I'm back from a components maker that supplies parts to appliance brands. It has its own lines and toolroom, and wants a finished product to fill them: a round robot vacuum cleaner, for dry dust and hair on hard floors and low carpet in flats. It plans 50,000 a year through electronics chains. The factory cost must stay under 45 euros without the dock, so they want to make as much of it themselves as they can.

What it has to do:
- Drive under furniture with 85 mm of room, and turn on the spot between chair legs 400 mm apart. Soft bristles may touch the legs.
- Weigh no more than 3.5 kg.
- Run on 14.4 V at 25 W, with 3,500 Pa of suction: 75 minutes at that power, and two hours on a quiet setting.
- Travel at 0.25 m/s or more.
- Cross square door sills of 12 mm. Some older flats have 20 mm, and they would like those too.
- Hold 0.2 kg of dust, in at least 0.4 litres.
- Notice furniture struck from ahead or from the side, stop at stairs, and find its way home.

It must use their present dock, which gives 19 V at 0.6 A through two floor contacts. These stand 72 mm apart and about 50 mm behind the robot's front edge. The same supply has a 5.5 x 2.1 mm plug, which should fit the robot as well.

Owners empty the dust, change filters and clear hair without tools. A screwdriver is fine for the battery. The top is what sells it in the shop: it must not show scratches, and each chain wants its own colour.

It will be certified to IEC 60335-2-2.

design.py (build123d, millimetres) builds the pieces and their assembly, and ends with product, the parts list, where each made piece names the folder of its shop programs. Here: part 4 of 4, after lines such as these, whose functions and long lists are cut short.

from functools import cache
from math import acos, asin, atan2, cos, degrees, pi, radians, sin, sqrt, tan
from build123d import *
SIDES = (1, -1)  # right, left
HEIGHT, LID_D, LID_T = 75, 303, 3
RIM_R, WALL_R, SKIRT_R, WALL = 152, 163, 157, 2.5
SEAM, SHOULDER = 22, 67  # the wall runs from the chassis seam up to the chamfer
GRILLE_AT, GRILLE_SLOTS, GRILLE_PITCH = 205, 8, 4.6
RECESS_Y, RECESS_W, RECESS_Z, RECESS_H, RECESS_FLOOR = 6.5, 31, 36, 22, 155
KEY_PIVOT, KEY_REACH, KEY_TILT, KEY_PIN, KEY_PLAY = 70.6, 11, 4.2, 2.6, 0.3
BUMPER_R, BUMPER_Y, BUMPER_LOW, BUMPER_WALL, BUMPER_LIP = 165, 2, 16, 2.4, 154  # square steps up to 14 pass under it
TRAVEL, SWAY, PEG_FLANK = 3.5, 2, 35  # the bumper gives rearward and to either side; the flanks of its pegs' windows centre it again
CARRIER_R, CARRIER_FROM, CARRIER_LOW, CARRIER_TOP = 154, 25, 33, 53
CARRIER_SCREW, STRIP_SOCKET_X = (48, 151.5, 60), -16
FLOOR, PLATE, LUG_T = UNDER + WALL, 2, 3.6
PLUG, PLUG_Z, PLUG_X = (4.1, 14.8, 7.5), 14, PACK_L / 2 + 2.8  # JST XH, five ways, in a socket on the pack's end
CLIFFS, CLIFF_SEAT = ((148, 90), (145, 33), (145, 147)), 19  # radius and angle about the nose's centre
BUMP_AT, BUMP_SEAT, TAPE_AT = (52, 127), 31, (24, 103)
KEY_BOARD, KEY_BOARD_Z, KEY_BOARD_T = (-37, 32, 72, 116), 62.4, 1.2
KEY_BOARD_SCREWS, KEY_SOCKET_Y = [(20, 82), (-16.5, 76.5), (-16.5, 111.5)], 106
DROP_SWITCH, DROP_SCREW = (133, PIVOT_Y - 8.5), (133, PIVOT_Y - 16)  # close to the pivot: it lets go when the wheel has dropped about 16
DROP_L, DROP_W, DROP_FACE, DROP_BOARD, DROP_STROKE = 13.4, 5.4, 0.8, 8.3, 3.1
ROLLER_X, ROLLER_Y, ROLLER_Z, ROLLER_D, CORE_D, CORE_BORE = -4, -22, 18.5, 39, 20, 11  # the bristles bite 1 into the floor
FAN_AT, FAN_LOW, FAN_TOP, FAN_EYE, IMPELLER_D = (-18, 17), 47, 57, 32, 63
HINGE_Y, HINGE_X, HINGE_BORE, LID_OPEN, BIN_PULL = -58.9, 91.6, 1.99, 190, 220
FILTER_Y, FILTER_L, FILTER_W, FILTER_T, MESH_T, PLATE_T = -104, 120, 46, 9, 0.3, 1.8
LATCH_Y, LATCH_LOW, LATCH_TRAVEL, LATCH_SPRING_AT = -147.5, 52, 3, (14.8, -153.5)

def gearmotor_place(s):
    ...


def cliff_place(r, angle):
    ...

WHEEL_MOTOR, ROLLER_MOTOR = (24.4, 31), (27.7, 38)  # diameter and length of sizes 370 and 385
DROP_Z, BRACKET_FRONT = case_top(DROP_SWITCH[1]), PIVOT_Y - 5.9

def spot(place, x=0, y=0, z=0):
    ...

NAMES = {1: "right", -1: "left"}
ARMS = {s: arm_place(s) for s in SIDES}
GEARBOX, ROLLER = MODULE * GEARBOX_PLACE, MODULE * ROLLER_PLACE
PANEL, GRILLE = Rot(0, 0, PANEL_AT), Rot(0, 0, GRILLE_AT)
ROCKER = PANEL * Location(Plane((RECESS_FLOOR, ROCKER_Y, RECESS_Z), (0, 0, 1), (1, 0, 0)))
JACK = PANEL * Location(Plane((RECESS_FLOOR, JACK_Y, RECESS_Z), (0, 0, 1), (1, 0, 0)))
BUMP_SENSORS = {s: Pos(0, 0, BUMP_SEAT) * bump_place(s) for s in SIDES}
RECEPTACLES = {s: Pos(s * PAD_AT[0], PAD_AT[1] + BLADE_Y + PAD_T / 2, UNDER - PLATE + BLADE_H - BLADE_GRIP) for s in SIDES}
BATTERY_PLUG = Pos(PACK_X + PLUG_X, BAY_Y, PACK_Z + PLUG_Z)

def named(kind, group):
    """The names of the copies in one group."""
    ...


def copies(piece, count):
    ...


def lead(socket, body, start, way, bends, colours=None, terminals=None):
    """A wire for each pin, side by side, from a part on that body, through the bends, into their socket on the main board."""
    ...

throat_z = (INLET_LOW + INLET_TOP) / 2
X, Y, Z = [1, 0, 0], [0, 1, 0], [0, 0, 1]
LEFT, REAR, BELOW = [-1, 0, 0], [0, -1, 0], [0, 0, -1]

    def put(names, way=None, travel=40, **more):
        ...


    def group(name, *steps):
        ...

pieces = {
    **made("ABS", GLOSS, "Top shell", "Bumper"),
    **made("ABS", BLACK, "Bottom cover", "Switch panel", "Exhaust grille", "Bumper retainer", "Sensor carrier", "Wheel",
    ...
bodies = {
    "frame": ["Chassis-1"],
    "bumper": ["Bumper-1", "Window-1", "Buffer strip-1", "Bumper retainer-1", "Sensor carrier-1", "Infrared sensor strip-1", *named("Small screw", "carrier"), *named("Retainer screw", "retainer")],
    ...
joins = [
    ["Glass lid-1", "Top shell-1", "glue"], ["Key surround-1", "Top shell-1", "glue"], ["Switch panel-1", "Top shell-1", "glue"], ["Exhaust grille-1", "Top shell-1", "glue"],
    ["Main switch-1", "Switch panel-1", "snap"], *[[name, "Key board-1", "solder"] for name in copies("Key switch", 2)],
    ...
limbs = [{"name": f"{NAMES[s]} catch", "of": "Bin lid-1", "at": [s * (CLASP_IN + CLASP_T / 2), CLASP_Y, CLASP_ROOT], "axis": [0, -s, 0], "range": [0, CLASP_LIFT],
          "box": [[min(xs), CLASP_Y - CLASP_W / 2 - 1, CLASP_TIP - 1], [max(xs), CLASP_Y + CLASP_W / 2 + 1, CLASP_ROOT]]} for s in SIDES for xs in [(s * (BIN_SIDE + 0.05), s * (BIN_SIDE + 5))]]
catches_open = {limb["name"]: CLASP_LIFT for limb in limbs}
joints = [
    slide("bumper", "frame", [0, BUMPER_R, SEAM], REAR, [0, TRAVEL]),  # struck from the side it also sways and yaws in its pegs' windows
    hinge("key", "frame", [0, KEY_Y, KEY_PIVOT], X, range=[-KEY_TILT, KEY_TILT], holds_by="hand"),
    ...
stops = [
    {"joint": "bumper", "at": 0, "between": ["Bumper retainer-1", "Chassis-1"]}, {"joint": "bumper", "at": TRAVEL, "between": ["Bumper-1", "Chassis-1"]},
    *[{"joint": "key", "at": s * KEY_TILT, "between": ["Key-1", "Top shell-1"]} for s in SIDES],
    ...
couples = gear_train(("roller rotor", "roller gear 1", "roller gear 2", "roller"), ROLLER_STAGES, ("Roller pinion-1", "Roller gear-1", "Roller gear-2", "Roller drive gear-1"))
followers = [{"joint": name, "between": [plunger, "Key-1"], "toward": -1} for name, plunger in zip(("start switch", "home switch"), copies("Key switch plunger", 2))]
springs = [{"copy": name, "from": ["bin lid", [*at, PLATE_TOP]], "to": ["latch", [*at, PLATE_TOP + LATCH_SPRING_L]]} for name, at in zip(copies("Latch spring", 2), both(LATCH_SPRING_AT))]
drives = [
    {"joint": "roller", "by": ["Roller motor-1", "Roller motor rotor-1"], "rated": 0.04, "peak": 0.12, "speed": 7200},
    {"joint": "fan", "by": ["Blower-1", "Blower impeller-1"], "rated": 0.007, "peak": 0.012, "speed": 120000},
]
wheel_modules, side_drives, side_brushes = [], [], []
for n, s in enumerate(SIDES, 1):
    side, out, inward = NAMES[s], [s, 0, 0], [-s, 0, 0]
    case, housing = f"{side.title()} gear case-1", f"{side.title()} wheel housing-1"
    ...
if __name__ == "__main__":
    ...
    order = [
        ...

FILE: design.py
        put("@roller module", Z, 70), put(["Right pivot cap-1", "Left pivot cap-1"], Z), put(named("Shell screw", "cap"), Z),
        put(["Blower-1", "Blower impeller-1"], Z),
        group("duct", put("Duct floor-1"), put("Duct-1", Z, 25), put("Blower gasket-1", BELOW, 15), put("Duct gasket-1", REAR, 10)), put("@duct", Z, 30), put(named("Duct screw", "duct"), Z, 25),
        put("Main board-1", Z, 20), put(named("Shell screw", "board"), Z, 25),
        group("plate", put("Filter plate-1"), put("Lid seal-1", in_place="wound")),
        group("filters", put("Filter frame-1"), put("Mesh prefilter-1", Z, 15), put(["HEPA filter-1", "HEPA foam rim-1"], Z, 20)),
        group("bin lid", put("Bin lid-1"), put("Latch-1", BELOW, 25), put(copies("Latch spring", 2), BELOW, 20), put("@plate", BELOW, 20), put(named("Small screw", "plate"), BELOW, 12), put("@filters", BELOW, 20)),
        group("bin", put("Bin-1"), put("Throat gasket-1", Y, 15), put("@bin lid", Z, 20), put("Hinge pin-1", X, 20), put("Hinge pin-2", LEFT, 20)), put("@bin", REAR, BIN_PULL),
        group("key board", put("Key board-1"), *[put([f"Key switch-{n}", f"Key switch plunger-{n}"], Z, 10) for n in (1, 2)]),
        group("switch panel", put("Switch panel-1"), put(["Main switch-1", "Charging jack-1"], spot(PANEL, 1), 30), put("Jack nut-1", spot(PANEL, -1), 20)),
        group("exhaust", put("Exhaust duct-1"), put("Exhaust filter foam-1", spot(GRILLE, 1), 10)),
        group("top", put("Top shell-1"), put(["@switch panel"], BELOW, 35), put("Exhaust grille-1", BELOW, 35), put("@exhaust", BELOW, 50), put(named("Small screw", "exhaust"), BELOW, 50),
              put("@key board", BELOW, 50), put(named("Small screw", "key board"), BELOW, 50),
              put("Key-1", Z, 15), put("Key surround-1", Z, 10), put("Glass lid-1", Z, 10)),
        put("@top", Z, 55), put(named("Shell screw", "tower"), BELOW, 65),
        group("carrier", put("Sensor carrier-1"), put("Infrared sensor strip-1", Y, 30)),
        group("bumper", put("Bumper-1"), put("Window-1", Y, 30), put("Buffer strip-1", Y, 30), put("@carrier", REAR, 60), put(named("Small screw", "carrier"), REAR, 15)),
        put("@bumper", Y, 170), put("Bumper retainer-1", BELOW, 25), put(named("Retainer screw", "retainer"), BELOW, 25),
        group("battery", put("Battery-1"), put("Battery plug-1", Z, 25)), put("@battery", BELOW, 55),
        group("door", put("Battery door-1"), put("Battery cushion-1", Z, 10)), put("@door", BELOW, 20), put(named("Shell screw", "door"), BELOW, 25),
        group("roller", put("Roller core-1"), put([*copies("Bristle row", 2), *copies("Roller blade", 2)], X, 150), put("Drive cap-1", X, 15), put("Idle cap-1", LEFT, 15),
              put("Felt washer-1", LEFT, 15), put("Roller bearing-1", LEFT, 15), put("Roller pin-1", LEFT, 25)),
        put("@roller", path=[[-5.2, 0, 0], [0, 0, -45]]),
        group("guard", put("Roller guard-1"), put("Scraper-1", REAR, 10)), put("@guard", BELOW, 30), *side_brushes,
    ]

    # Supply rails
    #   VBAT  14.4 V (16.8 charged), 6 A, of which all motors at their peaks take 5.3: battery -> two 3 A contacts a pole -> 6.3 A fuse -> power MOSFET -> current shunt -> board; lead "battery"
    #         The main switch carries only that MOSFET's gate current; lead "switch"
    #   VCHG  19 V, 0.6 A: floor pads or side jack -> diodes -> charger, which a reference cuts off at 16.8 V -> battery; leads "pads" and "jack"
    #   3V3   3.3 V, 0.5 A: VBAT or VCHG -> diodes -> step-down converter -> processor, gyroscope, sensors and Wi-Fi module; so it charges with a flat pack, or switched off
    # Loads and inputs
    #   wheel motors: a DRV8870 bridge each, which limits them to 0.6 A; their Hall encoders go to timer inputs; leads "wheel"
    #   roller motor: a DRV8870 bridge, which limits it to 2 A; lead "roller"
    #   side brush motors, 0.4 A each: low-side MOSFETs with a 1 W shunt and flyback diodes; leads "brush", whose plugs have an empty third way, unlike those of switch, jack and pads
    #   blower, 1.3 A: its own driver, with PWM input and speed output, slowed by the processor when the shunt shows more than 25 W; lead "fan"
    #   cliff sensors, bump sensors, drop switches, tape sensor, infrared strip with a line for each dock receiver: processor inputs; a lead each
    #   key switches, lamp and Wi-Fi module: lead "keys". The main switch cuts all drives; there are no brakes.
    # The 12 V motors are pulsed down from VBAT, and the processor stops one that stalls. Battery, bumper and top shell come off on the slack of their leads.
    cables = []
    for s in SIDES:
        side, drop = NAMES[s], Pos(s * DROP_SWITCH[0], DROP_SWITCH[1], DROP_Z + DROP_BOARD + 1.2)
        cables += lead(f"{side} wheel", f"{side} arm", spot(ARMS[s], 0, -9 * s, -WHEEL_MOTOR[1] - 6), (-s, 0, 0.6), [(s * 80, 44, 48), (s * 86, 48, 58), (s * 90, 58, 60), (s * 85, 66.5, 59.5)])
        cables += lead(f"{side} drop", "frame", spot(drop), Z, [(s * 129, 46, 63), (s * 112, 68, 64), (s * 90, 82, 60)], ("white", "black"), [spot(drop, x) for x in (-2.5, 2.5)])
        cables += lead(f"{side} cliff", "frame", spot(cliff_place(*CLIFFS[1 if s > 0 else 2]), z=CLIFF_SEAT + 10), Z, [(s * 116, 80, 47), (s * 94, 91, 58)])
        cables += lead(f"{side} brush", "frame", spot(gearmotor_place(s), 45, 0, 16), Z, [(s * 64, 121, 46), (s * 62, 134, 50), (s * 58, 135, 58)], ("red", "black"))
        cables += lead(f"{side} bump", "frame", spot(BUMP_SENSORS[s], -5.5 * s, 5, 1.2), Z, [(s * 49, 135, 44), (s * 45, 137.5, 54), (s * 45, 132, 59)])
        cables += lead("pads", "frame", spot(RECEPTACLES[s], z=14), Z, [(s * 36, 108, 38), (s * 40, 117, 41), (s * 39, 124, 33), (s * 29, 126, 32), (12 + s * 9, 131, 45), (17.5 + s, 136, 54), (17.5 + s, 131, 59)],
                       ["red" if s > 0 else "black"])
    cables += [
        *lead("front cliff", "frame", spot(cliff_place(*CLIFFS[0]), z=CLIFF_SEAT + 10), Z, [(-2, 142, 48), (-3.5, 135, 58)]),
        *lead("tape", "frame", (TAPE_AT[0] + 3, TAPE_AT[1], FLOOR + 1), Z, [(26, 108, 38), (13, 127, 50), (7, 136, 53), (7, 132, 59)]),
        *lead("strip", "bumper", (STRIP_SOCKET_X, 150 + BUMPER_Y, (CARRIER_LOW + CARRIER_TOP) / 2), REAR,
              [(-16, 138, 43), (-16, 124, 43.5), (-16, 118, 48), (-16, 124, 52.5), (-17, 138, 52.5), (-17, 143, 56.5), (-17, 137, 60)]),
        *lead("fan", "frame", (FAN_AT[0] - 14, FAN_AT[1], FAN_LOW - 8), LEFT, [(-50, 28, 38), (-72, 35, 34), (-78, 52, 34), (-80, 70, 45), (-90, 92, 50), (-88, 104, 57)]),
        *lead("roller", "roller housing", spot(GEARBOX, -13.85, 0, -ROLLER_MOTOR[1] + 2), (0, 0.85, 0.53), [(39, 34, 57), (36, 46, 60)]),
        *lead("battery", "frame", spot(BATTERY_PLUG, z=PLUG[2]), Z, [(35, 77, 41), (41, 77, 46), (49, 73, 44), (52, 66, 32), (52, 56, 24), (52, 46, 31), (52, 45, 44), (51, 40, 53), (50, 47, 59.3)],
              ("red", "red", "white", "black", "black")),
        *lead("switch", "frame", spot(ROCKER, 0, 0, -13), spot(PANEL, -1), [(117, -57, 46), (126, -50, 56), (140, -28, 58), (141, 20, 58), (126, 72, 60), (95, 102, 60)], ("red", "black"),
              [spot(ROCKER, 2.5 * s, 0, -13) for s in SIDES]),
        *lead("jack", "frame", spot(JACK, 0, 0, -13), spot(PANEL, -1), [(126, -49, 44), (134, -46, 54), (144, -26, 61), (145, 20, 61), (129, 76, 63), (95, 113, 60)]),
        *lead("keys", "frame", (KEY_BOARD[1] - 0.8, KEY_SOCKET_Y, KEY_BOARD_Z + KEY_BOARD_T + 2.2), X,
              [*[(x, y, 65.5) for x, y in ((42, 107), (54, 113), (64, 108), (58, 101), (49, 100), (46, 95))], (46, 90, 61.5)]),
    ]

    def at_work(seconds, **move):
        at_work.time = getattr(at_work, "time", 0) + seconds
        turning = {"right brush": 540, "left brush": 540, "roller": 720, "fan": 1440}
        return {"move": {**{name: rate * at_work.time for name, rate in turning.items()}, **move}, "seconds": seconds, "steady": True}

    product = {
        "name": "BBK BV3504 robot vacuum cleaner",
        "yearly": 50000,
        "pieces": pieces, "bodies": bodies, "joins": joins, "joints": joints, "limbs": limbs, "stops": stops, "couples": couples, "followers": followers, "springs": springs,
        "bends": [["Bumper spring-1", "Bumper-1"], *[["Throat gasket-1", name] for name in ("Roller housing-1", "Roller guard-1", "Bin lid-1")],
                  *[["Duct gasket-1", name] for name in ("Bin lid-1", "Filter plate-1", "Bin-1")]],
        "drives": drives,
        "tools": [{"on": "Bin-1", "at": [0, FILTER_Y, SEAM], "payload_kg": 0.2}],
        "rolls": {"along": Y, "wheels": [["right wheel", "Tyre-1"], ["left wheel", "Tyre-2"], ["caster roller", "Caster roller-1"]]},
        "cables": cables, "order": order,
        "show": [{"move": {"key": -KEY_TILT}, "seconds": 0.3}, {"move": {"key": 0}, "seconds": 0.2},
                 at_work(2, roll=300), at_work(0.3, roll=303.5, bumper=TRAVEL),
                 at_work(0.3, roll=300, bumper=0), at_work(0.4, roll=260, caster=180), at_work(0.8, roll=150),
                 {"move": {"latch": LATCH_TRAVEL}, "seconds": 0.3}, {"move": {"bin": BIN_PULL}, "seconds": 0.8}, {"move": catches_open, "seconds": 0.2}, {"move": {"bin lid": 100}, "seconds": 0.8}],
        "spec": {"size": [330, 330, HEIGHT], "grams": 2900, "volts": 14.4, "watts": 25,
                 "flows": [{"of": "air", "bar": 0.035, "in": [ROLLER_X, -48, throat_z], "out": spot(GRILLE, WALL_R - 1.5, GRILLE_PITCH / 2, RECESS_Z)}]},
    }
